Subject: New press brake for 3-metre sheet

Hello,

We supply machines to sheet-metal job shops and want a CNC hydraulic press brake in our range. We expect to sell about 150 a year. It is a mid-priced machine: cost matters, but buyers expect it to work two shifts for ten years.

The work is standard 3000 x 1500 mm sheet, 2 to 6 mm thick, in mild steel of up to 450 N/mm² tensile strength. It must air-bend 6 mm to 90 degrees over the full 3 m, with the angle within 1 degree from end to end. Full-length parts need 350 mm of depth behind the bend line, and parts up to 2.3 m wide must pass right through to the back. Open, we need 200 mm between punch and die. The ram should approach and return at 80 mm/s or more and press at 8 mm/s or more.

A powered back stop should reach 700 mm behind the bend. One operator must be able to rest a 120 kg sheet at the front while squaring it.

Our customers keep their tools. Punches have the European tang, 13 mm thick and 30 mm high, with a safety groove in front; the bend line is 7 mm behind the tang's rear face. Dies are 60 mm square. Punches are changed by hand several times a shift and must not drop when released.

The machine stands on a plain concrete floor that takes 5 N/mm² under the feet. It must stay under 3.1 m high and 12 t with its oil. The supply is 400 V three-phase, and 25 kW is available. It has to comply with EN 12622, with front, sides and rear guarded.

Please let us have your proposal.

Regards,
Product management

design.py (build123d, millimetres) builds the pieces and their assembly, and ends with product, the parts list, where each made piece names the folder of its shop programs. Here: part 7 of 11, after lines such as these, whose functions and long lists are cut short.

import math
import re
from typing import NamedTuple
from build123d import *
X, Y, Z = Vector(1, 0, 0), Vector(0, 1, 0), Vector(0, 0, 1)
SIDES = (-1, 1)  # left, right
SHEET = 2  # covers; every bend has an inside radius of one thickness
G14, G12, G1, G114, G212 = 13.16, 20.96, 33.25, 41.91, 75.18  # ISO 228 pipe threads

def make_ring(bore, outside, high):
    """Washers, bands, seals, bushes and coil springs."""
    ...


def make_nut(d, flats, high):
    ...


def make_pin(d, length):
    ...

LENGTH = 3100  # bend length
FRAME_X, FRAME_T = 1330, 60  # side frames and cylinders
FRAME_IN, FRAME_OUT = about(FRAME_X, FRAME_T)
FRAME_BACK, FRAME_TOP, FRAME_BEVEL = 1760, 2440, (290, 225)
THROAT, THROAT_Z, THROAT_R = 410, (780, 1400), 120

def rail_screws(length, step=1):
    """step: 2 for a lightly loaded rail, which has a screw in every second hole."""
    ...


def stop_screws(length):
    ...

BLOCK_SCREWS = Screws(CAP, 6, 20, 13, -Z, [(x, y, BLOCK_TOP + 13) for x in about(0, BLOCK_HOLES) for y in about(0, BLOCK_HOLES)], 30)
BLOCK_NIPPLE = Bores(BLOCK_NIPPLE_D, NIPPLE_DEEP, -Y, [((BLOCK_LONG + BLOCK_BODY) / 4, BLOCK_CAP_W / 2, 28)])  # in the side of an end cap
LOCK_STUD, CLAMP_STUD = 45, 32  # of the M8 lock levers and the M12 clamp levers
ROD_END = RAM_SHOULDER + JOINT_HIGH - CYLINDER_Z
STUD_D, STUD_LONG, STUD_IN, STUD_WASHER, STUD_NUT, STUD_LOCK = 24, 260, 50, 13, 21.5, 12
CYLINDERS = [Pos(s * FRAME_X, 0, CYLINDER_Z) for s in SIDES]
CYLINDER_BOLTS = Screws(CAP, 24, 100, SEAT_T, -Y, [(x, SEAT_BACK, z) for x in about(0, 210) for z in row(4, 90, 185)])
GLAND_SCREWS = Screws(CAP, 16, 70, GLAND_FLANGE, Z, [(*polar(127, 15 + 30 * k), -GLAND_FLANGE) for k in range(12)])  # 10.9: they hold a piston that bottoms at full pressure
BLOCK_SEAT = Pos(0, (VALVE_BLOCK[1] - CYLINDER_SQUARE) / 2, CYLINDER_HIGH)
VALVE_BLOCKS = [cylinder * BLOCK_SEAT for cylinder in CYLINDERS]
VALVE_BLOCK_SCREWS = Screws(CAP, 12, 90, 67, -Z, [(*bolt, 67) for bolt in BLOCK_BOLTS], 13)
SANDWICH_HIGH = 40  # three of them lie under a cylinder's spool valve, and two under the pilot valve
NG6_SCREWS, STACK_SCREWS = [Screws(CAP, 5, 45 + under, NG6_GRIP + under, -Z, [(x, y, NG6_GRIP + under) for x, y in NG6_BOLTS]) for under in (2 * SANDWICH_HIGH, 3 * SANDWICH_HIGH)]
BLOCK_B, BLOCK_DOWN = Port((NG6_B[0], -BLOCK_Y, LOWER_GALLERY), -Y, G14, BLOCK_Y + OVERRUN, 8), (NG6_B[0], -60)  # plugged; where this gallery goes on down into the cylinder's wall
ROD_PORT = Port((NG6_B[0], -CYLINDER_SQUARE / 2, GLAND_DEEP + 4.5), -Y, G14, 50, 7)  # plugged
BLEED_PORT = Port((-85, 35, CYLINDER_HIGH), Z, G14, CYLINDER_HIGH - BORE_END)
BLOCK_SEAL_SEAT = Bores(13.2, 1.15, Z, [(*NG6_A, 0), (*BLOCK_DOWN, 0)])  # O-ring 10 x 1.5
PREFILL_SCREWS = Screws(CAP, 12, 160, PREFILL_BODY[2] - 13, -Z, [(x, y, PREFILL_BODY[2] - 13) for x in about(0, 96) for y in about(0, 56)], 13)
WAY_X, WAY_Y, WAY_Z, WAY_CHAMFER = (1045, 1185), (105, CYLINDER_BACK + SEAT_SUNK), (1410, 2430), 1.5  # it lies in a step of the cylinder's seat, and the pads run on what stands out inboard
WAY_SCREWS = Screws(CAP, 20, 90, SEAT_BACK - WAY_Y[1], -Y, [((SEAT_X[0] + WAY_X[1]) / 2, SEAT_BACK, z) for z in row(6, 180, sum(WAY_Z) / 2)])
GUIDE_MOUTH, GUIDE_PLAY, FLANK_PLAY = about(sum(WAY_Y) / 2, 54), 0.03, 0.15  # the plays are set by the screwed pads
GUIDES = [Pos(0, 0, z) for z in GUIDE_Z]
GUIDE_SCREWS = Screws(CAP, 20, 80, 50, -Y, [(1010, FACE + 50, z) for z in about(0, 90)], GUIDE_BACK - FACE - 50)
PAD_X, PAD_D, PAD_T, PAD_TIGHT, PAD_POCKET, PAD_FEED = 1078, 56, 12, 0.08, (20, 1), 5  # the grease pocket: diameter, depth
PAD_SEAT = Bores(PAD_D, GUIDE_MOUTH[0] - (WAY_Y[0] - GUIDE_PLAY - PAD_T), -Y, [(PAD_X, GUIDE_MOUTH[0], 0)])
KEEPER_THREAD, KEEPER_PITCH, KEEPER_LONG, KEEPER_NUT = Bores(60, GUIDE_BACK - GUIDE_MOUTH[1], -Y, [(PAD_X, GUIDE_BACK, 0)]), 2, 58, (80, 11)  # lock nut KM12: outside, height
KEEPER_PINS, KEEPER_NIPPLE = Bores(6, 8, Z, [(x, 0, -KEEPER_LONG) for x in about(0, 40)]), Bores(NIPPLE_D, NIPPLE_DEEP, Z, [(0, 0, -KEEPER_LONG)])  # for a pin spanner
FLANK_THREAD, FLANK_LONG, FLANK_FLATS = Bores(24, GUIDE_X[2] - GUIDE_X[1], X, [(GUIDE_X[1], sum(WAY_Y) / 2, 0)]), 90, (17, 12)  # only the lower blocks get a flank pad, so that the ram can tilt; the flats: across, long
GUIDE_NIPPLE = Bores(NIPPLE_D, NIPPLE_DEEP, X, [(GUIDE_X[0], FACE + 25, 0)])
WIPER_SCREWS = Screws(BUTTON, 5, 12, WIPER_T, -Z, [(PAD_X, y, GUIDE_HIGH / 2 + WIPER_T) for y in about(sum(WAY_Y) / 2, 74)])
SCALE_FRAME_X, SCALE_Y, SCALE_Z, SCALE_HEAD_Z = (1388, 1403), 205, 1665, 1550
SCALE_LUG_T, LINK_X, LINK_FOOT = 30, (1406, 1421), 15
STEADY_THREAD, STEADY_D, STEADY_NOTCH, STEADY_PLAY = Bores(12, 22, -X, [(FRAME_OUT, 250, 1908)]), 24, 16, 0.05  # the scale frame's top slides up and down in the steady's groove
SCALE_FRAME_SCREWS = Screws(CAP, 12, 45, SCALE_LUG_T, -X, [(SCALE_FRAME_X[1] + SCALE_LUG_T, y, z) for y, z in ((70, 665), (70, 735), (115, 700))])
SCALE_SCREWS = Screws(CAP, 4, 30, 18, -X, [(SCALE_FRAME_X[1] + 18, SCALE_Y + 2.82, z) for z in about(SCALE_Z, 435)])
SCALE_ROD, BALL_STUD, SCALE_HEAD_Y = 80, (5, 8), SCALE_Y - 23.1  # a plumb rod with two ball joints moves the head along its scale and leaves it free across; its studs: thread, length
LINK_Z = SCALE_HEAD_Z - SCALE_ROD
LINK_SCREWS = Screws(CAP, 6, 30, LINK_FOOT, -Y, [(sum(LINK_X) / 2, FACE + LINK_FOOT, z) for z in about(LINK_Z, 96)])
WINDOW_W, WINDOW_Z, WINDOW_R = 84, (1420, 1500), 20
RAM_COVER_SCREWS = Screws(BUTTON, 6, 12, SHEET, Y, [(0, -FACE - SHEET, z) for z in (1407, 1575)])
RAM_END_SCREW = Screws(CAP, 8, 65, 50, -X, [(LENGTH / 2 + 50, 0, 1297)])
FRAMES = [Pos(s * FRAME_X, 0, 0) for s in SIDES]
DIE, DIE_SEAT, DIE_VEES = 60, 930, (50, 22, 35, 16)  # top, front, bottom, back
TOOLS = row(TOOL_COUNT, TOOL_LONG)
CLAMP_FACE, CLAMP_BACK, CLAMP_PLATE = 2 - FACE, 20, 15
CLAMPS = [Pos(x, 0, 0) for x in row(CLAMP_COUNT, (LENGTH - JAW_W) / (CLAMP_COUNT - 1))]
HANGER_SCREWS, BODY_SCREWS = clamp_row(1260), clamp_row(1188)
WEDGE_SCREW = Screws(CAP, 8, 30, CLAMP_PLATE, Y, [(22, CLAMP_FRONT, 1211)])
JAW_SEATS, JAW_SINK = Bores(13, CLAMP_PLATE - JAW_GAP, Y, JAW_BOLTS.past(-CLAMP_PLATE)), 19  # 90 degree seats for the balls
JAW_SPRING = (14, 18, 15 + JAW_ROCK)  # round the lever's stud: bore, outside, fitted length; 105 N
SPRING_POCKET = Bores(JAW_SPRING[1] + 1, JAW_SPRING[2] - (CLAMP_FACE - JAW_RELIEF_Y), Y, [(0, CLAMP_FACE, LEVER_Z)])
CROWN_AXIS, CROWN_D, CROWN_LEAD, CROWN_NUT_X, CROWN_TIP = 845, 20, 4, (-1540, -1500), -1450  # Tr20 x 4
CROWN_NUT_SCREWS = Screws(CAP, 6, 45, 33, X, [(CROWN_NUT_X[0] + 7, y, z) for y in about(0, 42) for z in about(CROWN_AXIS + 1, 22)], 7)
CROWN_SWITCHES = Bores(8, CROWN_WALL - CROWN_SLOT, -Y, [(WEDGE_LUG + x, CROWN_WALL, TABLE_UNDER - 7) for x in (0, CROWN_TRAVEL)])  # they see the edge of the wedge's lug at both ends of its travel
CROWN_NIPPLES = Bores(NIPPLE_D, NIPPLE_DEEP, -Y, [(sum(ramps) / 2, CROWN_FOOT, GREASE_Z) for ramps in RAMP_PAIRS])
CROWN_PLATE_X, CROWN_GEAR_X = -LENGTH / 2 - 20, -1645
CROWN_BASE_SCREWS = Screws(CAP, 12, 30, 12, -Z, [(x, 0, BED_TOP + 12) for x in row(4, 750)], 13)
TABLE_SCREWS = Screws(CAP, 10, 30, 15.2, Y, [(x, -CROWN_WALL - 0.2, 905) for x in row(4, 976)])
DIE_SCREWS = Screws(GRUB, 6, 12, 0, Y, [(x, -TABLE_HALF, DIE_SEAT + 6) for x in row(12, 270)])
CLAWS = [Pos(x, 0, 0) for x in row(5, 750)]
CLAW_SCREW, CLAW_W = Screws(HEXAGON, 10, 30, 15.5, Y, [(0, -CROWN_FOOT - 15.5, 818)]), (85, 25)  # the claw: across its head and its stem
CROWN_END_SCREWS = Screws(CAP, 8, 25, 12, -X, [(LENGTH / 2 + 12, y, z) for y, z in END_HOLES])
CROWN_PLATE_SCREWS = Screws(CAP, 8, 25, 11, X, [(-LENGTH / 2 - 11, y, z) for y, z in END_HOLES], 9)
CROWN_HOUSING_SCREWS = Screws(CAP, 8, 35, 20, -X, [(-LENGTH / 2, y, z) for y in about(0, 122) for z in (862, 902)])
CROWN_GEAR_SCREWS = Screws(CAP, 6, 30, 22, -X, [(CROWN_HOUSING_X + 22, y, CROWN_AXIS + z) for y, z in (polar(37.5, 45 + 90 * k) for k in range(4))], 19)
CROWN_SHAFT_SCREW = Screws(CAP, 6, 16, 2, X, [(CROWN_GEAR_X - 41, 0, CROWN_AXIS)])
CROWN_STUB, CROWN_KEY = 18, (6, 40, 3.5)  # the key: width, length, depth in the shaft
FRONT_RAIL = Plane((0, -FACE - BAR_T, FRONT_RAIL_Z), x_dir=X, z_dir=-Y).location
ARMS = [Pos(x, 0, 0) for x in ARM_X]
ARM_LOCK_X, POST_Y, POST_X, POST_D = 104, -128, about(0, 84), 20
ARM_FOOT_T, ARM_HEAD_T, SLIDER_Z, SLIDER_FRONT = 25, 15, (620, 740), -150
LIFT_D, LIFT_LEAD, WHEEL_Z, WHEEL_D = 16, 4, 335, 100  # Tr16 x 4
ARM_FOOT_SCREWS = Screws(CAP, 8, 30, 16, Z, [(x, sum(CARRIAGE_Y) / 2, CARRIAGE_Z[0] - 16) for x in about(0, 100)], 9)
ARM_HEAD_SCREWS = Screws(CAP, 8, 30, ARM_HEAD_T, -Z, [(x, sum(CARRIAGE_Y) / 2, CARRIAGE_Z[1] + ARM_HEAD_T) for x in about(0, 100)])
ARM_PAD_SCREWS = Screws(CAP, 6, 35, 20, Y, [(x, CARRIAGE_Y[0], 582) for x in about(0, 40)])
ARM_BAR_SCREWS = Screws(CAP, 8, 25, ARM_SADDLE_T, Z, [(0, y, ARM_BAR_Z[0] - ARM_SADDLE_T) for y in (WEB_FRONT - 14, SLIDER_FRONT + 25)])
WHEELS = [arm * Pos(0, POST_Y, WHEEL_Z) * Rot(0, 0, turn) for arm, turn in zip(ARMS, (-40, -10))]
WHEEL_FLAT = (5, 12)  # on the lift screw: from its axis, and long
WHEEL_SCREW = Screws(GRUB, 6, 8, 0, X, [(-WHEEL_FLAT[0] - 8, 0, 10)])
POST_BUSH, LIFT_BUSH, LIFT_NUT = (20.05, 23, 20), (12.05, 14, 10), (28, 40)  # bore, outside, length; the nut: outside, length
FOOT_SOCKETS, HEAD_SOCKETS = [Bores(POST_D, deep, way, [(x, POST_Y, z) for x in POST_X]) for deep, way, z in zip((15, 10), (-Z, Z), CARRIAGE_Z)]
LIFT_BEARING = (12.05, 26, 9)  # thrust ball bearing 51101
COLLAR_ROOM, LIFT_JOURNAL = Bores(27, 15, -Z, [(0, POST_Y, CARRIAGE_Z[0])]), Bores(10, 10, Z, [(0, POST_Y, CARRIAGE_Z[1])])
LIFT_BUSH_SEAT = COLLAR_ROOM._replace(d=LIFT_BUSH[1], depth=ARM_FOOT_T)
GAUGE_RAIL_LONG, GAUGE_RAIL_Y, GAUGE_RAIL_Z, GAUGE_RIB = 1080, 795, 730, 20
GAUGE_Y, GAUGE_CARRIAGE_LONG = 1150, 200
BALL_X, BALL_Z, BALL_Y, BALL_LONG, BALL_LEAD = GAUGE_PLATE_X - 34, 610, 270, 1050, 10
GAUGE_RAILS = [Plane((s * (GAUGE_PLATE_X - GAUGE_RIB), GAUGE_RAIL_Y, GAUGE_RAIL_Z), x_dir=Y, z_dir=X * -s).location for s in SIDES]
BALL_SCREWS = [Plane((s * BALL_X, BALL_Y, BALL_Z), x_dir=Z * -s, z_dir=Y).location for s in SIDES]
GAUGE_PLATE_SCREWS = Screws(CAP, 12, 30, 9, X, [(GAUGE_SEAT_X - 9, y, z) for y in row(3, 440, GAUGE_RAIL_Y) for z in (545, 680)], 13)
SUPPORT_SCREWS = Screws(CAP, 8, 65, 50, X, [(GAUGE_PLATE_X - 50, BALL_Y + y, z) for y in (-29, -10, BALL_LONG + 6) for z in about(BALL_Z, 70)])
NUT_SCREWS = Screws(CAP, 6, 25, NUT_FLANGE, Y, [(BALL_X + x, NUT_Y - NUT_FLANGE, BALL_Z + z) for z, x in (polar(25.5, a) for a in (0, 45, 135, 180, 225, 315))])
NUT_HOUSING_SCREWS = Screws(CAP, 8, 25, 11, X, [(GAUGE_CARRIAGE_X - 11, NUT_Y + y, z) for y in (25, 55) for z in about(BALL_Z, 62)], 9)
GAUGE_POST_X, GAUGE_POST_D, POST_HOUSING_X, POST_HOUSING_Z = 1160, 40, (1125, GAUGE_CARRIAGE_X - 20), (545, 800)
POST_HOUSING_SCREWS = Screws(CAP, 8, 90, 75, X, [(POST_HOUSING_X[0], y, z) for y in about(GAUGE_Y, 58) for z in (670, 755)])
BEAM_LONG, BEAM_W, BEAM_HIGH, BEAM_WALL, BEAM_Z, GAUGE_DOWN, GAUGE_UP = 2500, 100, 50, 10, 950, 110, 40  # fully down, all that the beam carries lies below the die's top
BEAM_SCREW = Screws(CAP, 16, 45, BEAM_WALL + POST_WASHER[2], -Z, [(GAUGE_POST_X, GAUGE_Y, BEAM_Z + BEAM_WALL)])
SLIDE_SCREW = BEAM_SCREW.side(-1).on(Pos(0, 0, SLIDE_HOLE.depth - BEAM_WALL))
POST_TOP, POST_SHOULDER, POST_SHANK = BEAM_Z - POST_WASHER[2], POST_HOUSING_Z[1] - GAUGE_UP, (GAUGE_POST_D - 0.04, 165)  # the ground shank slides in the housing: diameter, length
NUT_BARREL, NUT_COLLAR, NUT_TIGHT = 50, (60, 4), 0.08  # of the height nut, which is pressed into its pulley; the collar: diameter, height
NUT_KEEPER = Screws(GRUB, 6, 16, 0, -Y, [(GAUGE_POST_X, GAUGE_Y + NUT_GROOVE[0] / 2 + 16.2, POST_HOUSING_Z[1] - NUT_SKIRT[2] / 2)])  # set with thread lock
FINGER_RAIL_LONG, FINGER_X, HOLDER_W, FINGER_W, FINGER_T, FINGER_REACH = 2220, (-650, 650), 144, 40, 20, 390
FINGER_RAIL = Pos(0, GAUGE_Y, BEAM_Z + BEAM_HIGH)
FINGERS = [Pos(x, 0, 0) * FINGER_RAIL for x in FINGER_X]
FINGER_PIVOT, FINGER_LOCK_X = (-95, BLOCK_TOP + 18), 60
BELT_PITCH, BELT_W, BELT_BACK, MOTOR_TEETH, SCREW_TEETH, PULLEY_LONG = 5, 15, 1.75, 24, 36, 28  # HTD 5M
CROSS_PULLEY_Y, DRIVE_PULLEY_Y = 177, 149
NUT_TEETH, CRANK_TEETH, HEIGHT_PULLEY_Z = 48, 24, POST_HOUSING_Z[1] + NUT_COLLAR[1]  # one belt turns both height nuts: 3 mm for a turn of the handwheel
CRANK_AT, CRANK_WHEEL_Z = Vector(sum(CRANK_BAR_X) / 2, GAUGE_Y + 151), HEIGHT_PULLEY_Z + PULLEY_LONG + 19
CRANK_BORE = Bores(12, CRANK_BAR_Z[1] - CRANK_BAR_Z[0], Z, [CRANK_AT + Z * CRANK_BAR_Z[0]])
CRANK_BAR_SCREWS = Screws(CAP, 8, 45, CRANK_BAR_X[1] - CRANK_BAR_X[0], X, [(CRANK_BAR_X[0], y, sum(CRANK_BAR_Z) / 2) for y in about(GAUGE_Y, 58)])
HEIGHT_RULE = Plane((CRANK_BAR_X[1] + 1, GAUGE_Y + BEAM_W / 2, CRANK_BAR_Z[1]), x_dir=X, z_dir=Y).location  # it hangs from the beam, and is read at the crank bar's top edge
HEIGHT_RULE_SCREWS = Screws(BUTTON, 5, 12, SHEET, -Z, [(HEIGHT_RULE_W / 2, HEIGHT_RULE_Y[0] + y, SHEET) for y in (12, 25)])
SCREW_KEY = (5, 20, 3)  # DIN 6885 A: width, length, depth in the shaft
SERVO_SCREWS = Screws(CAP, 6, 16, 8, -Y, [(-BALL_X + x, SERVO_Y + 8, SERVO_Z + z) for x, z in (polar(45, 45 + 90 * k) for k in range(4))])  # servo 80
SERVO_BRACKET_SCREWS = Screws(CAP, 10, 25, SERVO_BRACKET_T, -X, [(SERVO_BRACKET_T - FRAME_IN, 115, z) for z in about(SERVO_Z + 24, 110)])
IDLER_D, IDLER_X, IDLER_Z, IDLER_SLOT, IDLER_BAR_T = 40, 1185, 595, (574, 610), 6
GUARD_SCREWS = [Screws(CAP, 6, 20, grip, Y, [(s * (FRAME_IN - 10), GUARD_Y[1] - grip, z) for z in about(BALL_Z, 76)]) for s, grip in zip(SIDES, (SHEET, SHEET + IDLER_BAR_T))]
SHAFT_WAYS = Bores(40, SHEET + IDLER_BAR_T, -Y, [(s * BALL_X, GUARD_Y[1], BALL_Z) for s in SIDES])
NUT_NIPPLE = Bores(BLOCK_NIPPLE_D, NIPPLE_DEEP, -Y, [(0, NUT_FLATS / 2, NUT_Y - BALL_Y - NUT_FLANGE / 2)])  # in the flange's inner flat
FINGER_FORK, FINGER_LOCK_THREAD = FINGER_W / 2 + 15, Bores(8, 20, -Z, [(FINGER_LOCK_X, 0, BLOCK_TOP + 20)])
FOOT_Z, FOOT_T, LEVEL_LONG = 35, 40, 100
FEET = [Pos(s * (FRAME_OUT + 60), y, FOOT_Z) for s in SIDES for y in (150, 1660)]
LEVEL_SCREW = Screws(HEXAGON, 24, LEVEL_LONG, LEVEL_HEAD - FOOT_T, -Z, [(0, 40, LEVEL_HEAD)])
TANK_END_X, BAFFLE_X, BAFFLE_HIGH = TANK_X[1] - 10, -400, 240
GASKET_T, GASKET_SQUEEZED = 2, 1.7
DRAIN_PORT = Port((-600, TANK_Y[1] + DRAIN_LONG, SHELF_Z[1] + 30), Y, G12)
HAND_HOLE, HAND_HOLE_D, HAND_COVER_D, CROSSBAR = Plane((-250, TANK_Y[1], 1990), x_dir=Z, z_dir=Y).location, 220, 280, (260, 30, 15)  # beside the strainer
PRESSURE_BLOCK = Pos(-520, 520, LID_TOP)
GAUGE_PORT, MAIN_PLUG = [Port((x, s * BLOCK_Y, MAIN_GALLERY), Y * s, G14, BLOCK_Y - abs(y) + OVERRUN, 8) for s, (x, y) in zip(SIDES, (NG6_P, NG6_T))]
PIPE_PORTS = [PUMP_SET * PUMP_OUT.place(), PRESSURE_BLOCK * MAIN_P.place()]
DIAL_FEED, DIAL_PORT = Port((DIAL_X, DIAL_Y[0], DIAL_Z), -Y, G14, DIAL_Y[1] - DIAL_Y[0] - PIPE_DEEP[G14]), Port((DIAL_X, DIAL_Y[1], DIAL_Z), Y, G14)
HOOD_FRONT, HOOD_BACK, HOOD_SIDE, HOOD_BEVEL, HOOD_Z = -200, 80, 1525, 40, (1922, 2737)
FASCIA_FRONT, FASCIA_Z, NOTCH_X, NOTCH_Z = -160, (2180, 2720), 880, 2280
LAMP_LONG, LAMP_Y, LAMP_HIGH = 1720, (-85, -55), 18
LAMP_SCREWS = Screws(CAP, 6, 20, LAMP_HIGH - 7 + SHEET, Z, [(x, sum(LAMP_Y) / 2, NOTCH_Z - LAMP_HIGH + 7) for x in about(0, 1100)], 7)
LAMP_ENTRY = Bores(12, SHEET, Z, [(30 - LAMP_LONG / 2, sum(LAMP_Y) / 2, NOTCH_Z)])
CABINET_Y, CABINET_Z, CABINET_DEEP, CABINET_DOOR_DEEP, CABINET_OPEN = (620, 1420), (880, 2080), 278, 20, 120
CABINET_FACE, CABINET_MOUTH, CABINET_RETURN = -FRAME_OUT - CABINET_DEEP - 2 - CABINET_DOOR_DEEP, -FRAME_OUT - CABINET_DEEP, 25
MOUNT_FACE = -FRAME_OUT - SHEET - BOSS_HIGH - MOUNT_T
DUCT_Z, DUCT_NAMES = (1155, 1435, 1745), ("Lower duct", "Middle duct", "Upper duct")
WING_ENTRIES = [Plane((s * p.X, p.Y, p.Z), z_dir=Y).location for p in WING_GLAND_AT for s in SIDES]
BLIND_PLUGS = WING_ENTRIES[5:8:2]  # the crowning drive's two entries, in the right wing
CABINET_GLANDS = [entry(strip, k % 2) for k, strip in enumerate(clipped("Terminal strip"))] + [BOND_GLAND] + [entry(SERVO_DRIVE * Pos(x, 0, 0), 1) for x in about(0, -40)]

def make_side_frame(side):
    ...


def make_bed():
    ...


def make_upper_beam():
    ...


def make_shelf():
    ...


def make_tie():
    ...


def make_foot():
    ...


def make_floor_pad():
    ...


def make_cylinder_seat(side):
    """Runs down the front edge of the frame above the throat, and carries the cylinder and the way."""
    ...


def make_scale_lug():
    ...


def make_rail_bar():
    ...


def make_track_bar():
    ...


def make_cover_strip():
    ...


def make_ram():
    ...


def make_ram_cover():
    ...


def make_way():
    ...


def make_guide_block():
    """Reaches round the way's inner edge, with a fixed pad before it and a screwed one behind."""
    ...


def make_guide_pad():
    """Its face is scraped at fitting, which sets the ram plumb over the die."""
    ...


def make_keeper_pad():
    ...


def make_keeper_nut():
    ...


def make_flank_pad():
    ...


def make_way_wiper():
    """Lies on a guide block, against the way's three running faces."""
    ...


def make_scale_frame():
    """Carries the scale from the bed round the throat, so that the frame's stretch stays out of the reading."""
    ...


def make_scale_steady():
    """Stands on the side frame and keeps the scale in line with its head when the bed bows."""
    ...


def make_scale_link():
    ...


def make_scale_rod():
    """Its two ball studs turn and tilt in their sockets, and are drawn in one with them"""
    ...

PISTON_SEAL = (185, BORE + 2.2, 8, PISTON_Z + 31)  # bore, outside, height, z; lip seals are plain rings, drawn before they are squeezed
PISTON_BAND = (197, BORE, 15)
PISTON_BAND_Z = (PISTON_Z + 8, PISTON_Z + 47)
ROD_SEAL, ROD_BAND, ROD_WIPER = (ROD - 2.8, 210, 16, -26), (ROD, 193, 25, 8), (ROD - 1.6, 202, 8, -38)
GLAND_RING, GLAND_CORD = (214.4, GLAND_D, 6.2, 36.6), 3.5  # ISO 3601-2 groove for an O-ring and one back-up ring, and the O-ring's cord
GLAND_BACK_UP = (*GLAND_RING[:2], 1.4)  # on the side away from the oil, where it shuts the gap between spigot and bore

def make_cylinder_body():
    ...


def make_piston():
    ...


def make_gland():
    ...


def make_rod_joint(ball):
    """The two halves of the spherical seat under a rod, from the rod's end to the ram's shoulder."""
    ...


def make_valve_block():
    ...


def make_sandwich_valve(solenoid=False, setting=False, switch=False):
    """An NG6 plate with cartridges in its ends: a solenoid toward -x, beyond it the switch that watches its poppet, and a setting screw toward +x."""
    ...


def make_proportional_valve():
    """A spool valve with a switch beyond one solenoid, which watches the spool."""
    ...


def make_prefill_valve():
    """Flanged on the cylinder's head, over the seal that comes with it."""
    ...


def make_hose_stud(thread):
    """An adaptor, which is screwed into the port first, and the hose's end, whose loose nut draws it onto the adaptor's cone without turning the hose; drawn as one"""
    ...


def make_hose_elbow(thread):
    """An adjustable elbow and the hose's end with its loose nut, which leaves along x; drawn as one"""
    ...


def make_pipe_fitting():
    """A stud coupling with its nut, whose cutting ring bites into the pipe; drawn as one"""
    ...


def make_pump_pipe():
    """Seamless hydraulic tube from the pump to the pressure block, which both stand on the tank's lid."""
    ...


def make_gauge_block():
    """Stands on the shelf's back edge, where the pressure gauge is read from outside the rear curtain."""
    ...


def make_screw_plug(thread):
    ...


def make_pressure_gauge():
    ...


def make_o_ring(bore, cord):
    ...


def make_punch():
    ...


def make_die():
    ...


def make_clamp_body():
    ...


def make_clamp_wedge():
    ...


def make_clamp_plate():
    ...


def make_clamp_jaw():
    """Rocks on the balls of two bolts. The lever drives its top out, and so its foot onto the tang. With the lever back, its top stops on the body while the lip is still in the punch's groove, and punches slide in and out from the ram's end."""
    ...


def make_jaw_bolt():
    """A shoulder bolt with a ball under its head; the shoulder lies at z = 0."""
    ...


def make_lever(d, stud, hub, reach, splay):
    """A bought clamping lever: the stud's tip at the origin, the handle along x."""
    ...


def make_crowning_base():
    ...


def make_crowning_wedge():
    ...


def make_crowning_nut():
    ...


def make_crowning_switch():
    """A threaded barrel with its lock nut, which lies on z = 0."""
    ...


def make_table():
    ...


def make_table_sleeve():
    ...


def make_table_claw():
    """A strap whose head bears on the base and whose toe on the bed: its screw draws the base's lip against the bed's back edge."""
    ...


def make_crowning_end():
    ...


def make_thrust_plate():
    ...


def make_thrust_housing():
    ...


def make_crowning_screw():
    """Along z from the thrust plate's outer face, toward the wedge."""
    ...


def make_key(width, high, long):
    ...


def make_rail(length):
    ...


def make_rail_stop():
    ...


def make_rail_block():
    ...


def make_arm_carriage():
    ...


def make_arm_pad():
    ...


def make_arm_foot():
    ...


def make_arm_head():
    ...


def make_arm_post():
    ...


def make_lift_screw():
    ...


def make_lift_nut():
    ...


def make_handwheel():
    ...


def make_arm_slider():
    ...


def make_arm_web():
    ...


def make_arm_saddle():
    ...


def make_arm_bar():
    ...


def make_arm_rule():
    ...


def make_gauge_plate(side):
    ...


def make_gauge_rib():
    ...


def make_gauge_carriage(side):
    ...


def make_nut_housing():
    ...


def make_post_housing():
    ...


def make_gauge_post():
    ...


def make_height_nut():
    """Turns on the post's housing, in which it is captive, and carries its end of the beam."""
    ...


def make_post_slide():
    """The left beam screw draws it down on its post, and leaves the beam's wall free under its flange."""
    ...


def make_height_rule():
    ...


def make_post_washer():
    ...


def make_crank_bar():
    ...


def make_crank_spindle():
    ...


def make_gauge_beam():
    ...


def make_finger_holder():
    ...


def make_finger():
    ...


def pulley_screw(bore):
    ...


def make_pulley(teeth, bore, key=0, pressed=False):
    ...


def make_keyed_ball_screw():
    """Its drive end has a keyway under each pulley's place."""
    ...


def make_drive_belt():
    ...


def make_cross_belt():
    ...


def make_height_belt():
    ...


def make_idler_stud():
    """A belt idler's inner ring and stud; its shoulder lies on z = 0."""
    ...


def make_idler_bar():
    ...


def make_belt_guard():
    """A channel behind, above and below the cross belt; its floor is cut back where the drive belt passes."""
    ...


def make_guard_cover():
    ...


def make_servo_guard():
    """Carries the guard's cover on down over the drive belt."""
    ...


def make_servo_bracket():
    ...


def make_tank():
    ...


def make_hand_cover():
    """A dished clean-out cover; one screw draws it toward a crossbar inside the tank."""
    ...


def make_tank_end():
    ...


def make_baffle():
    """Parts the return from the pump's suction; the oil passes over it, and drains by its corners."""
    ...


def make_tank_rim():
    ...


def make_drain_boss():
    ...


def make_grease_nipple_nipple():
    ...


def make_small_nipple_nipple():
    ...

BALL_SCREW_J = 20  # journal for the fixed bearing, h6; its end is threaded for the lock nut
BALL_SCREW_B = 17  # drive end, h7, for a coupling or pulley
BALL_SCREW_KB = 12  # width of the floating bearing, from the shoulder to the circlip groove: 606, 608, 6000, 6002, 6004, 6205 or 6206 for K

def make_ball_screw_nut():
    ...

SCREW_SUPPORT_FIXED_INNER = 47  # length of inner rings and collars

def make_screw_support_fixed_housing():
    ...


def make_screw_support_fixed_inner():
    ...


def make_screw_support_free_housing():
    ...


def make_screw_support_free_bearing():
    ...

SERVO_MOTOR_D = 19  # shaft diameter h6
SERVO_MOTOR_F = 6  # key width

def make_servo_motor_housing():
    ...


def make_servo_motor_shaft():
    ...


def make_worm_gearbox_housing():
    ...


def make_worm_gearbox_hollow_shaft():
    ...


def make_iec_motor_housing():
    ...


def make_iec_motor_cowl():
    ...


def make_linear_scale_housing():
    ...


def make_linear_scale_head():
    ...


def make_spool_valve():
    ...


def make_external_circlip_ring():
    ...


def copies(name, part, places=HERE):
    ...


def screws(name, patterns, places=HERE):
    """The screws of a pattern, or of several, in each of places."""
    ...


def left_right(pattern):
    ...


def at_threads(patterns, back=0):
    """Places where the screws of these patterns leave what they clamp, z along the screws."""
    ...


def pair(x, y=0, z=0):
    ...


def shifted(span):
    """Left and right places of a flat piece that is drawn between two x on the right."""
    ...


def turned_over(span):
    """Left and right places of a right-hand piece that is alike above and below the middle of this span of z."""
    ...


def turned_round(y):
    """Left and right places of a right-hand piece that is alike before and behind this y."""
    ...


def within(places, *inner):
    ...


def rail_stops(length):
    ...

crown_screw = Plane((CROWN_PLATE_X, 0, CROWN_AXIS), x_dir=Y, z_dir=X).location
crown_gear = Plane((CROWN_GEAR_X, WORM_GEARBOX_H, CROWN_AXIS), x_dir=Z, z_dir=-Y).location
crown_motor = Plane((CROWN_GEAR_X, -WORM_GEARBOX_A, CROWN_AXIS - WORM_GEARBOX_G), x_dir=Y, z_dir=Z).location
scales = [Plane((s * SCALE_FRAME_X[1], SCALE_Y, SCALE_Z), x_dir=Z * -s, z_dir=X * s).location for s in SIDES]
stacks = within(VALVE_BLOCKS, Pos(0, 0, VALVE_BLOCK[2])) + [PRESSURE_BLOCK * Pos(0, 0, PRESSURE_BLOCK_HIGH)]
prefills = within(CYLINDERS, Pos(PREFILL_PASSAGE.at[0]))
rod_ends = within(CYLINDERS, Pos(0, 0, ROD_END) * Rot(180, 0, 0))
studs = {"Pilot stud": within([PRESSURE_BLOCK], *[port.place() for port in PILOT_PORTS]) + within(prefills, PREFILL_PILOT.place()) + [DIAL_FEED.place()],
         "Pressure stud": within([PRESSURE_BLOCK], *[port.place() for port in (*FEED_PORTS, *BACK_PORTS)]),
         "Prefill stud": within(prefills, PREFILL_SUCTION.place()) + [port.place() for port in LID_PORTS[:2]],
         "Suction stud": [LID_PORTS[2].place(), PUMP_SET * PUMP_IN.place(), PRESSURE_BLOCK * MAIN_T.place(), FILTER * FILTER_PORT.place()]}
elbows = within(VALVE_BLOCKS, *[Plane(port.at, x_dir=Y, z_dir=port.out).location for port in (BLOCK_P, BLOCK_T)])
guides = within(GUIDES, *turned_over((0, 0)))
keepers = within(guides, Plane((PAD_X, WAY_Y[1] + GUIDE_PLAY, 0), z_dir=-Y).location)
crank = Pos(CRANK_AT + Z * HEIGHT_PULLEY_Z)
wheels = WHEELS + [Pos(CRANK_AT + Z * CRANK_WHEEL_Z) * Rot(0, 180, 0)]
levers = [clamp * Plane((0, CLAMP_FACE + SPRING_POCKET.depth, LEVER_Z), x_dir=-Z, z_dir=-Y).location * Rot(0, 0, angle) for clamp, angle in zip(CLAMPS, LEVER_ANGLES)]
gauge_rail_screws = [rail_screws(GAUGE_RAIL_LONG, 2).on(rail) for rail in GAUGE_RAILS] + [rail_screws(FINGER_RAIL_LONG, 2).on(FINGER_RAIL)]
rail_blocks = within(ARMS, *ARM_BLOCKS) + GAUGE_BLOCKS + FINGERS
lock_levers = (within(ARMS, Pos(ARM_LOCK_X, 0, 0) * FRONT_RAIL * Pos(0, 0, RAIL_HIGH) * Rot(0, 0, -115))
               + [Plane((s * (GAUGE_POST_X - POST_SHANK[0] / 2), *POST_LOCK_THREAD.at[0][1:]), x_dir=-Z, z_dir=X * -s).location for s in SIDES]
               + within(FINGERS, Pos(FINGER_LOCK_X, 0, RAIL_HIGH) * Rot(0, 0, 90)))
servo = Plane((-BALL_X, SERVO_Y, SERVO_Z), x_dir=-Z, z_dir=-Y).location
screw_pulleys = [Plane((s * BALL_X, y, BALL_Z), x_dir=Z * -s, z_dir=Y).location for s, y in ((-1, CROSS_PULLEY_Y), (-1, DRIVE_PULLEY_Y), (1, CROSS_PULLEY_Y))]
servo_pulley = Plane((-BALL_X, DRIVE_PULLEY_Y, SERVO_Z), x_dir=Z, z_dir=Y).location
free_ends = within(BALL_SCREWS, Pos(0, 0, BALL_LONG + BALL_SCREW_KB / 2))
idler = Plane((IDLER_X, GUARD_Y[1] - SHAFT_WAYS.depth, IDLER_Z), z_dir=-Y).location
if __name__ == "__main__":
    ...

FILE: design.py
    small_glands = CABINET_GLANDS + [place for place in WING_ENTRIES if place not in BLIND_PLUGS]
    ties = {}  # name -> the copy that its mount sticks on, and the mount's place

    def stick(name, on, at, out, along):
        ties[name] = on, Plane(at, x_dir=along, z_dir=out).location

    for s, hand in zip(SIDES, ("left", "right")):
        n, frame = (3 + s) // 2, f"{hand.title()} side frame-1"
        stick(f"{hand} link", f"Scale link-{n}", (s * LINK_X[1], 110, LINK_Z + 15), X * s, -Z)
        stick(f"{hand} scale", f"Scale frame-{n}", (s * SCALE_FRAME_X[1], SCALE_Y + 52, 1620), X * s, Z)
        for name, z in (("high", 1300), ("low", 760)):
            stick(f"{hand} throat {name}", f"Scale frame-{n}", (s * SCALE_FRAME_X[1], THROAT + 55, z), X * s, -Z)
        for name, y, z, along in (("rear", 1400, 200, Z), ("middle", 1000, 470, -Y)):
            stick(f"{hand} {name}", frame, (s * FRAME_IN, y, z), X * -s, along)
        stick(f"{hand} top", frame, (s * FRAME_X, 640, FRAME_TOP), Z, Y)
    stick("fascia", "Fascia-1", (LAMP_ENTRY.at[0][0], LAMP_Y[0], FASCIA_Z[1] - SHEET), -Z, Y)
    for name, x in (("inner", -1020), ("outer", -1380)):
        stick(f"hood {name}", "Hood top-1", (x, 20, HOOD_Z[1] - SHEET), -Z, -X)
    stick("lamp", "Left side frame-1", (-FRAME_OUT, 740, 2340), -X, Y)
    stick("pendant", "Left side frame-1", (-FRAME_OUT, 545, 2070), -X, Z)
    for name, place in zip(("servo encoder", "servo motor"), CABINET_GLANDS[-2:]):
        stick(name, "Mounting plate-1", (MOUNT_FACE, place.position.Y, 1220), -X, Z)
    stick("drive", "Mounting plate-1", (MOUNT_FACE, 745, DUCT_Z[2]), -X, Y)
    stick("wall", "Cabinet-1", (CABINET_MOUTH + 80, CABINET_Y[1] - SHEET, 1060), -Y, Z)
    for name, y, z in (("door", 1365, 1530), ("fan", 1235, 1400)):
        stick(name, "Cabinet door-1", (CABINET_FACE + SHEET, y, z), X, Z)

    assembly = Compound(children=[
        *copies("Bed", make_bed()),  # Bed
        *copies("Left side frame", make_side_frame(-1)),  # Left side frame
        *copies("Right side frame", make_side_frame(1)),  # Right side frame
        *copies("Upper beam", make_upper_beam()),  # Upper beam
        *copies("Shelf", make_shelf()),  # Shelf
        *copies("Tie", make_tie(), [Pos(0, 1560, 180), Pos(0, 1400, 2260)]),  # Tie
        *copies("Foot", make_foot(), FEET),  # Foot
        *copies("Floor pad", make_floor_pad(), within(FEET, Pos(*LEVEL_SCREW.at[0][:2], -FOOT_Z))),  # Floor pad
        *screws("Levelling screw", LEVEL_SCREW, FEET),  # Levelling screw
        *copies("Levelling nut", make_nut(24, 36, 21.5), within(FEET, Pos(*LEVEL_SCREW.at[0][:2], FOOT_T))),  # Levelling nut
        *copies("Left cylinder seat", make_cylinder_seat(-1)),  # Left cylinder seat
        *copies("Right cylinder seat", make_cylinder_seat(1)),  # Right cylinder seat
        *copies("Scale lug", make_scale_lug(), pair(SCALE_FRAME_X[1] + SCALE_LUG_T / 2)),  # Scale lug
        *copies("Rail bar", make_rail_bar()),  # Rail bar
        *copies("Track bar", make_track_bar()),  # Track bar
        *copies("Cover strip", make_cover_strip()),  # Cover strip

        *copies("Cylinder body", make_cylinder_body(), CYLINDERS),  # Cylinder body
        *screws("Cylinder bolt", CYLINDER_BOLTS, CYLINDERS),  # Cylinder bolt
        *copies("Piston", make_piston(), CYLINDERS),  # Piston
        *copies("Piston seal", make_ring(*PISTON_SEAL[:3]), within(CYLINDERS, Pos(0, 0, PISTON_SEAL[3]))),  # Piston seal
        *copies("Piston band", make_ring(*PISTON_BAND), within(CYLINDERS, *[Pos(0, 0, z) for z in PISTON_BAND_Z])),  # Piston band
        *copies("Gland", make_gland(), CYLINDERS),  # Gland
        *copies("Rod seal", make_ring(*ROD_SEAL[:3]), within(CYLINDERS, Pos(0, 0, ROD_SEAL[3]))),  # Rod seal
        *copies("Rod band", make_ring(*ROD_BAND[:3]), within(CYLINDERS, Pos(0, 0, ROD_BAND[3]))),  # Rod band
        *copies("Rod wiper", make_ring(*ROD_WIPER[:3]), within(CYLINDERS, Pos(0, 0, ROD_WIPER[3]))),  # Rod wiper
        *copies("Gland seal", make_o_ring(GLAND_RING[0], GLAND_CORD), within(CYLINDERS, Pos(0, 0, GLAND_RING[3] + (GLAND_BACK_UP[2] + GLAND_RING[2]) / 2))),  # Gland seal
        *copies("Gland back-up ring", make_ring(*GLAND_BACK_UP), within(CYLINDERS, Pos(0, 0, GLAND_RING[3]))),  # Gland back-up ring
        *screws("Gland screw", GLAND_SCREWS, CYLINDERS),  # Gland screw
        *copies("Rod stud", make_pin(STUD_D, STUD_LONG), within(CYLINDERS, Pos(0, 0, ROD_END + STUD_IN - STUD_LONG))),  # Rod stud
        *copies("Rod washer", make_ring(25, 44, STUD_WASHER), pair(FRAME_X, 0, WINDOW_Z[1] - STUD_WASHER)),  # Rod washer
        *copies("Rod nut", make_nut(STUD_D, 36, STUD_NUT), pair(FRAME_X, 0, WINDOW_Z[1] - STUD_WASHER - STUD_NUT)),  # Rod nut
        *copies("Rod lock nut", make_nut(STUD_D, 36, STUD_LOCK), pair(FRAME_X, 0, WINDOW_Z[1] - STUD_WASHER - STUD_NUT - STUD_LOCK)),  # Rod lock nut
        *copies("Rod seat", make_rod_joint(False), rod_ends),  # Rod seat
        *copies("Ball washer", make_rod_joint(True), rod_ends),  # Ball washer
        *copies("Valve block", make_valve_block(), VALVE_BLOCKS),  # Valve block
        *screws("Valve block screw", VALVE_BLOCK_SCREWS, VALVE_BLOCKS),  # Valve block screw
        *copies("Block seal", make_o_ring(10, 1.5), within(VALVE_BLOCKS, *BLOCK_SEAL_SEAT.places(BLOCK_SEAL_SEAT.depth / 2))),  # Block seal
        *copies("Rod side relief", make_sandwich_valve(setting=True), stacks[:2]),  # Rod side relief
        *copies("Relief valve", make_sandwich_valve(setting=True), stacks[2:]),  # Relief valve
        *copies("Holding valve", make_sandwich_valve(solenoid=True, setting=True, switch=True), within(stacks[:2], Pos(0, 0, SANDWICH_HIGH))),  # Holding valve
        *copies("Pressure valve", make_sandwich_valve(solenoid=True), within(stacks[2:], Pos(0, 0, SANDWICH_HIGH))),  # Pressure valve
        *copies("Safety valve", make_sandwich_valve(solenoid=True, switch=True), within(stacks[:2], Pos(0, 0, 2 * SANDWICH_HIGH))),  # Safety valve
        *copies("Proportional valve", make_proportional_valve(), within(stacks[:2], Pos(0, 0, 3 * SANDWICH_HIGH))),  # Proportional valve
        *copies("Pilot valve", make_spool_valve(), within(stacks[2:], Pos(0, 0, 2 * SANDWICH_HIGH))),  # Pilot valve
        *copies("Prefill valve", make_prefill_valve(), prefills),  # Prefill valve
        *screws("Prefill screw", PREFILL_SCREWS, prefills),  # Prefill screw
        *copies("Pilot stud", make_hose_stud(G14), studs["Pilot stud"]),  # Pilot stud
        *copies("Pressure stud", make_hose_stud(G12), studs["Pressure stud"]),  # Pressure stud
        *copies("Suction stud", make_hose_stud(G1), studs["Suction stud"]),  # Suction stud
        *copies("Prefill stud", make_hose_stud(G212), studs["Prefill stud"]),  # Prefill stud
        *copies("Hose elbow", make_hose_elbow(G12), elbows),  # Hose elbow
        *copies("Gauge elbow", make_hose_elbow(G14), [PRESSURE_BLOCK * Plane(GAUGE_PORT.at, x_dir=-X, z_dir=GAUGE_PORT.out).location]),  # Gauge elbow
        *copies("Pipe fitting", make_pipe_fitting(), PIPE_PORTS),  # Pipe fitting
        *copies("Pump pipe", make_pump_pipe()),  # Pump pipe
        *copies("Gauge block", make_gauge_block()),  # Gauge block
        *copies("Screw plug", make_screw_plug(G14), within(CYLINDERS, BLOCK_SEAT * BLOCK_B.place(), ROD_PORT.place()) + [PRESSURE_BLOCK * MAIN_PLUG.place()]),  # Screw plug
        *copies("Bleed screw", make_screw_plug(G14), within(CYLINDERS, BLEED_PORT.place())),  # Bleed screw
        *copies("Pressure gauge", make_pressure_gauge(), [DIAL_PORT.place()]),  # Pressure gauge
        *screws("Stack screw", STACK_SCREWS, stacks[:2]),  # Stack screw
        *screws("Valve screw", NG6_SCREWS, stacks[2:]),  # Valve screw

        *copies("Ram", make_ram()),  # Ram
        *copies("Ram cover", make_ram_cover(), FRAMES),  # Ram cover
        *screws("Ram cover screw", RAM_COVER_SCREWS, FRAMES),  # Ram cover screw
        *screws("Ram end screw", RAM_END_SCREW),  # Ram end screw
        *copies("Way", make_way(), turned_over(WAY_Z)),  # Way
        *screws("Way screw", left_right(WAY_SCREWS)),  # Way screw
        *copies("Guide block", make_guide_block(), guides),  # Guide block
        *screws("Guide screw", GUIDE_SCREWS, guides),  # Guide screw
        *copies("Guide pad", make_guide_pad(), within(guides, *PAD_SEAT.places(PAD_SEAT.depth - PAD_T))),  # Guide pad
        *copies("Keeper pad", make_keeper_pad(), keepers),  # Keeper pad
        *copies("Keeper nut", make_keeper_nut(), within(guides, *KEEPER_THREAD.places())),  # Keeper nut
        *copies("Flank pad", make_flank_pad(), within(guides[:2], Plane((WAY_X[0] - FLANK_PLAY, sum(WAY_Y) / 2, 0), x_dir=Y, z_dir=X).location)),  # Flank pad
        *copies("Flank nut", make_nut(FLANK_THREAD.d, 36, STUD_LOCK), within(guides[:2], *FLANK_THREAD.places())),  # Flank nut
        *copies("Way wiper", make_way_wiper(), within(GUIDES, *turned_round(sum(WAY_Y) / 2))),  # Way wiper
        *screws("Wiper screw", left_right(WIPER_SCREWS), GUIDES),  # Wiper screw
        *copies("Grease nipple", make_grease_nipple_nipple(), CROWN_NIPPLES.places() + within(guides, *GUIDE_NIPPLE.places()) + within(keepers, *KEEPER_NIPPLE.places())),  # Grease nipple
        *copies("Small nipple", make_small_nipple_nipple(), within(rail_blocks, *BLOCK_NIPPLE.places()) + within(BALL_SCREWS, *NUT_NIPPLE.places())),  # Small nipple
        *copies("Scale frame", make_scale_frame(), shifted(SCALE_FRAME_X)),  # Scale frame
        *screws("Scale frame screw", left_right(SCALE_FRAME_SCREWS)),  # Scale frame screw
        *copies("Scale steady", make_scale_steady(), [hole.places()[0] for hole in left_right(STEADY_THREAD)]),  # Scale steady
        *copies("Linear scale", make_linear_scale_housing(), scales),  # Linear scale
        *copies("Scale head", make_linear_scale_head(), [Pos(0, 0, SCALE_HEAD_Z - SCALE_Z) * scale for scale in scales]),  # Scale head
        *screws("Scale screw", left_right(SCALE_SCREWS)),  # Scale screw

        *copies("Scale link", make_scale_link(), shifted(LINK_X)),  # Scale link
        *screws("Link screw", left_right(LINK_SCREWS)),  # Link screw
        *copies("Scale rod", make_scale_rod(), [Plane((s * LINK_X[1], SCALE_HEAD_Y, SCALE_HEAD_Z), x_dir=-Z, z_dir=X * s).location for s in SIDES]),  # Scale rod

        *copies("Clamp body", make_clamp_body(), CLAMPS),  # Clamp body
        *copies("Clamp wedge", make_clamp_wedge(), CLAMPS),  # Clamp wedge
        *copies("Clamp plate", make_clamp_plate(), CLAMPS),  # Clamp plate
        *copies("Clamp jaw", make_clamp_jaw(), CLAMPS),  # Clamp jaw
        *copies("Jaw spring", make_ring(*JAW_SPRING), within(CLAMPS, *SPRING_POCKET.places(SPRING_POCKET.depth))),  # Jaw spring
        *screws("Clamp screw", [pattern.on(clamp) for pattern in (BODY_SCREWS, HANGER_SCREWS) for clamp in CLAMPS]),  # Clamp screw
        *copies("Jaw bolt", make_jaw_bolt(), within(CLAMPS, *JAW_SEATS.places(CLAMP_PLATE))),  # Jaw bolt
        *screws("Wedge screw", WEDGE_SCREW, CLAMPS),  # Wedge screw
        *copies("Clamp lever", make_lever(12, CLAMP_STUD, 24, 95, 0), levers),  # Clamp lever
        *copies("Punch", make_punch(), [Pos(x, 0, 0) for x in TOOLS]),  # Punch

        *copies("Crowning base", make_crowning_base()),  # Crowning base
        *screws("Crowning base screw", CROWN_BASE_SCREWS),  # Crowning base screw
        *copies("Table claw", make_table_claw(), CLAWS),  # Table claw
        *screws("Claw screw", CLAW_SCREW, CLAWS),  # Claw screw
        *copies("Crowning wedge", make_crowning_wedge()),  # Crowning wedge
        *copies("Crowning switch", make_crowning_switch(), CROWN_SWITCHES.places()),  # Crowning switch
        *copies("Crowning nut", make_crowning_nut()),  # Crowning nut
        *screws("Crowning nut screw", CROWN_NUT_SCREWS),  # Crowning nut screw
        *copies("Table", make_table()),  # Table
        *screws("Table screw", TABLE_SCREWS),  # Table screw
        *copies("Table sleeve", make_table_sleeve(), at_threads([TABLE_SCREWS], TABLE_SCREWS.grip)),  # Table sleeve
        *copies("Die", make_die(), [Pos(x, 0, DIE_SEAT) for x in TOOLS]),  # Die
        *screws("Die screw", DIE_SCREWS),  # Die screw
        *copies("Crowning end", make_crowning_end()),  # Crowning end
        *screws("Crowning end screw", [CROWN_END_SCREWS, CROWN_PLATE_SCREWS]),  # Crowning end screw
        *copies("Thrust plate", make_thrust_plate()),  # Thrust plate
        *copies("Thrust housing", make_thrust_housing()),  # Thrust housing
        *screws("Thrust housing screw", CROWN_HOUSING_SCREWS),  # Thrust housing screw
        *copies("Thrust bearing", make_ring(20.1, 35, 10), [crown_screw * Pos(0, 0, z) for z in (-10, -28)]),  # Thrust bearing
        *copies("Crowning screw", make_crowning_screw(), [crown_screw]),  # Crowning screw
        *copies("Crowning key", make_key(CROWN_KEY[0], CROWN_KEY[0], CROWN_KEY[1]), [crown_screw * Pos(CROWN_STUB / 2 - CROWN_KEY[2], 0, CROWN_GEAR_X - CROWN_PLATE_X)]),  # Crowning key
        *copies("Crowning gearbox", make_worm_gearbox_housing(), [crown_gear]),  # Crowning gearbox
        *copies("Crowning gear shaft", make_worm_gearbox_hollow_shaft(), [Pos(0, 0, 2 * CROWN_AXIS) * Rot(180, 0, 0) * crown_gear]),  # Crowning gear shaft
        *copies("Crowning motor", make_iec_motor_housing(), [crown_motor]),  # Crowning motor
        *copies("Crowning motor cowl", make_iec_motor_cowl(), [crown_motor]),  # Crowning motor cowl
        *screws("Gearbox screw", CROWN_GEAR_SCREWS),  # Gearbox screw
        *copies("Shaft washer", make_ring(6.4, 24, CROWN_SHAFT_SCREW.grip), at_threads([CROWN_SHAFT_SCREW], CROWN_SHAFT_SCREW.grip)),  # Shaft washer
        *screws("Shaft screw with thread lock", CROWN_SHAFT_SCREW),  # Shaft screw with thread lock

        *copies("Front rail", make_rail(LENGTH), [FRONT_RAIL]),  # Front rail
        *copies("Gauge rail", make_rail(GAUGE_RAIL_LONG), GAUGE_RAILS),  # Gauge rail
        *copies("Finger rail", make_rail(FINGER_RAIL_LONG), [FINGER_RAIL]),  # Finger rail
        *screws("Front rail screw", rail_screws(LENGTH), [FRONT_RAIL]),  # Front rail screw
        *screws("Gauge rail screw", gauge_rail_screws),  # Gauge rail screw
        *copies("Rail block", make_rail_block(), rail_blocks),  # Rail block
        *screws("Block screw", BLOCK_SCREWS, rail_blocks),  # Block screw
        *copies("Rail stop", make_rail_stop(), within([FRONT_RAIL], *rail_stops(LENGTH)) + within([FINGER_RAIL], *rail_stops(FINGER_RAIL_LONG))),  # Rail stop
        *copies("Gauge buffer", make_rail_stop(), within(GAUGE_RAILS, *rail_stops(GAUGE_RAIL_LONG))),  # Gauge buffer
        *screws("Stop screw", [stop_screws(LENGTH).on(FRONT_RAIL), *[stop_screws(GAUGE_RAIL_LONG).on(rail) for rail in GAUGE_RAILS], stop_screws(FINGER_RAIL_LONG).on(FINGER_RAIL)]),  # Stop screw
        *copies("Lock lever", make_lever(8, LOCK_STUD, 18, 63, 12), lock_levers),  # Lock lever

        *copies("Arm carriage", make_arm_carriage(), ARMS),  # Arm carriage
        *copies("Arm pad", make_arm_pad(), ARMS),  # Arm pad
        *screws("Arm pad screw", ARM_PAD_SCREWS, ARMS),  # Arm pad screw
        *copies("Arm foot", make_arm_foot(), ARMS),  # Arm foot
        *screws("Arm end screw", [ARM_FOOT_SCREWS, ARM_HEAD_SCREWS], ARMS),  # Arm end screw
        *copies("Arm head", make_arm_head(), ARMS),  # Arm head
        *copies("Arm post", make_arm_post(), within(ARMS, *FOOT_SOCKETS.places(FOOT_SOCKETS.depth))),  # Arm post
        *copies("Lift screw", make_lift_screw(), within(WHEELS, Pos(0, 0, -WHEEL_Z))),  # Lift screw
        *copies("Lift bush", make_ring(*LIFT_BUSH), within(ARMS, *LIFT_BUSH_SEAT.places(LIFT_BUSH_SEAT.depth))),  # Lift bush
        *copies("Lift bearing", make_ring(*LIFT_BEARING), within(ARMS, *COLLAR_ROOM.places(COLLAR_ROOM.depth))),  # Lift bearing
        *copies("Lift nut", make_lift_nut(), within(ARMS, Pos(0, POST_Y, SLIDER_Z[0]))),  # Lift nut
        *copies("Post bush", make_ring(*POST_BUSH), within(ARMS, *[Pos(x, POST_Y, z) for z in (SLIDER_Z[0] + 1, SLIDER_Z[1] - 1 - POST_BUSH[2]) for x in POST_X])),  # Post bush
        *copies("Handwheel", make_handwheel(), wheels),  # Handwheel
        *screws("Handwheel screw", WHEEL_SCREW, wheels),  # Handwheel screw
        *copies("Arm slider", make_arm_slider(), ARMS),  # Arm slider
        *copies("Arm web", make_arm_web(), ARMS),  # Arm web
        *copies("Arm saddle", make_arm_saddle(), ARMS),  # Arm saddle
        *copies("Arm bar", make_arm_bar(), ARMS),  # Arm bar
        *screws("Arm bar screw", ARM_BAR_SCREWS, ARMS),  # Arm bar screw
        *copies("Arm rule", make_arm_rule(), ARMS),  # Arm rule

        *copies("Left gauge plate", make_gauge_plate(-1)),  # Left gauge plate
        *copies("Right gauge plate", make_gauge_plate(1)),  # Right gauge plate
        *screws("Gauge plate screw", left_right(GAUGE_PLATE_SCREWS)),  # Gauge plate screw
        *copies("Gauge rib", make_gauge_rib(), GAUGE_RAILS),  # Gauge rib
        *copies("Ball screw", make_keyed_ball_screw(), BALL_SCREWS),  # Ball screw
        *copies("Ball nut", make_ball_screw_nut(), BALL_SCREWS),  # Ball nut
        *copies("Fixed support", make_screw_support_fixed_housing(), BALL_SCREWS),  # Fixed support
        *copies("Fixed support bearings", make_screw_support_fixed_inner(), BALL_SCREWS),  # Fixed support bearings
        *copies("Screw lock nut", make_nut(BALL_SCREW_J, 30, 13), within(BALL_SCREWS, Pos(0, 0, -SCREW_SUPPORT_FIXED_INNER - 13))),  # Screw lock nut
        *copies("Free support", make_screw_support_free_housing(), free_ends),  # Free support
        *copies("Free support bearing", make_screw_support_free_bearing(), free_ends),  # Free support bearing
        *copies("Circlip", make_external_circlip_ring(), within(BALL_SCREWS, Pos(0, 0, BALL_LONG + BALL_SCREW_KB))),  # Circlip
        *screws("Support screw", left_right(SUPPORT_SCREWS)),  # Support screw
        *copies("Nut housing", make_nut_housing(), turned_over((BALL_Z, BALL_Z))),  # Nut housing
        *screws("Nut screw", left_right(NUT_SCREWS)),  # Nut screw
        *screws("Nut housing screw", left_right(NUT_HOUSING_SCREWS)),  # Nut housing screw
        *copies("Left gauge carriage", make_gauge_carriage(-1)),  # Left gauge carriage
        *copies("Right gauge carriage", make_gauge_carriage(1)),  # Right gauge carriage
        *copies("Post housing", make_post_housing(), turned_round(GAUGE_Y)),  # Post housing
        *screws("Post housing screw", left_right(POST_HOUSING_SCREWS)),  # Post housing screw
        *copies("Gauge post", make_gauge_post(), pair(GAUGE_POST_X, GAUGE_Y)),  # Gauge post
        *copies("Height nut", make_height_nut(), pair(GAUGE_POST_X, GAUGE_Y, POST_HOUSING_Z[1])),  # Height nut
        *screws("Nut keeper screw", NUT_KEEPER, turned_round(GAUGE_Y)),  # Nut keeper screw
        *copies("Height pulley", make_pulley(NUT_TEETH, NUT_BARREL, pressed=True), pair(GAUGE_POST_X, GAUGE_Y, HEIGHT_PULLEY_Z)),  # Height pulley
        *copies("Height belt", make_height_belt(), [Pos(0, 0, HEIGHT_PULLEY_Z + 18)]),  # Height belt
        *copies("Crank bar", make_crank_bar()),  # Crank bar
        *screws("Crank bar screw", CRANK_BAR_SCREWS),  # Crank bar screw
        *copies("Crank spindle", make_crank_spindle(), [Pos(CRANK_AT)]),  # Crank spindle
        *copies("Crank pulley", make_pulley(CRANK_TEETH, CRANK_BORE.d), [crank]),  # Crank pulley
        *copies("Post washer", make_post_washer(), pair(GAUGE_POST_X, GAUGE_Y, POST_TOP)),  # Post washer
        *copies("Gauge beam", make_gauge_beam()),  # Gauge beam
        *copies("Post slide", make_post_slide(), [Pos(-GAUGE_POST_X, GAUGE_Y, BEAM_Z)]),  # Post slide
        *screws("Beam screw", [SLIDE_SCREW, BEAM_SCREW]),  # Beam screw
        *copies("Height rule", make_height_rule(), [HEIGHT_RULE]),  # Height rule
        *screws("Height rule screw", HEIGHT_RULE_SCREWS, [HEIGHT_RULE]),  # Height rule screw
        *copies("Finger holder", make_finger_holder(), FINGERS),  # Finger holder
        *copies("Gauge finger", make_finger(), FINGERS),  # Gauge finger
        *copies("Finger pin", make_pin(8, 70), within(FINGERS, Pos(-FINGER_FORK, *FINGER_PIVOT) * Rot(0, 90, 0))),  # Finger pin
        *copies("Servo bracket", make_servo_bracket()),  # Servo bracket
        *screws("Servo bracket screw", SERVO_BRACKET_SCREWS),  # Servo bracket screw
        *copies("Servo motor", make_servo_motor_housing(), [servo]),  # Servo motor
        *copies("Servo shaft", make_servo_motor_shaft(), [servo]),  # Servo shaft
        *screws("Servo screw", SERVO_SCREWS),  # Servo screw
        *copies("Servo pulley", make_pulley(MOTOR_TEETH, SERVO_MOTOR_D, SERVO_MOTOR_F), [servo_pulley]),  # Servo pulley
        *copies("Screw pulley", make_pulley(SCREW_TEETH, BALL_SCREW_B, SCREW_KEY[0]), screw_pulleys),  # Screw pulley
        *copies("Pulley key", make_key(SCREW_KEY[0], SCREW_KEY[0], SCREW_KEY[1]), within(screw_pulleys, Rot(0, 0, 90) * Pos(BALL_SCREW_B / 2 - SCREW_KEY[2], 0, PULLEY_LONG / 2))),  # Pulley key
        *screws("Pulley screw", [pulley_screw(SERVO_MOTOR_D).on(servo_pulley), *[pulley_screw(BALL_SCREW_B).on(place) for place in screw_pulleys], pulley_screw(2 * WHEEL_FLAT[0]).on(crank)]),  # Pulley screw
        *copies("Drive belt", make_drive_belt(), [servo_pulley * Pos(0, 0, 18)]),  # Drive belt
        *copies("Cross belt", make_cross_belt(), [Plane.XZ.offset(-CROSS_PULLEY_Y - 18).location]),  # Cross belt
        *copies("Idler bar", make_idler_bar()),  # Idler bar
        *copies("Idler stud", make_idler_stud(), [idler]),  # Idler stud
        *copies("Idler", make_ring(16.1, IDLER_D, 20), [idler * Pos(0, 0, 2)]),  # Idler
        *copies("Idler nut", make_nut(10, 16, 8.4), [idler * Pos(0, 0, -SHAFT_WAYS.depth - 8.4)]),  # Idler nut
        *copies("Belt guard", make_belt_guard()),  # Belt guard
        *screws("Fixing screw", [*GUARD_SCREWS, LAMP_SCREWS]),  # Fixing screw
        *copies("Guard cover", make_guard_cover()),  # Guard cover
        *copies("Servo guard", make_servo_guard()),  # Servo guard

        *copies("Tank", make_tank()),  # Tank
        *copies("Tank end", make_tank_end(), pair(TANK_END_X)),  # Tank end
        *copies("Baffle", make_baffle()),  # Baffle
        *copies("Tank rim", make_tank_rim()),  # Tank rim
        *copies("Drain boss", make_drain_boss(), [DRAIN_PORT.place()]),  # Drain boss
        *copies("Drain plug", make_screw_plug(G12), [DRAIN_PORT.place()]),  # Drain plug
        *copies("Tank cover", make_hand_cover(), [HAND_HOLE]),  # Tank cover
        *copies("Cover gasket", make_ring(HAND_HOLE_D, HAND_COVER_D, GASKET_T), [HAND_HOLE]),  # Cover gasket
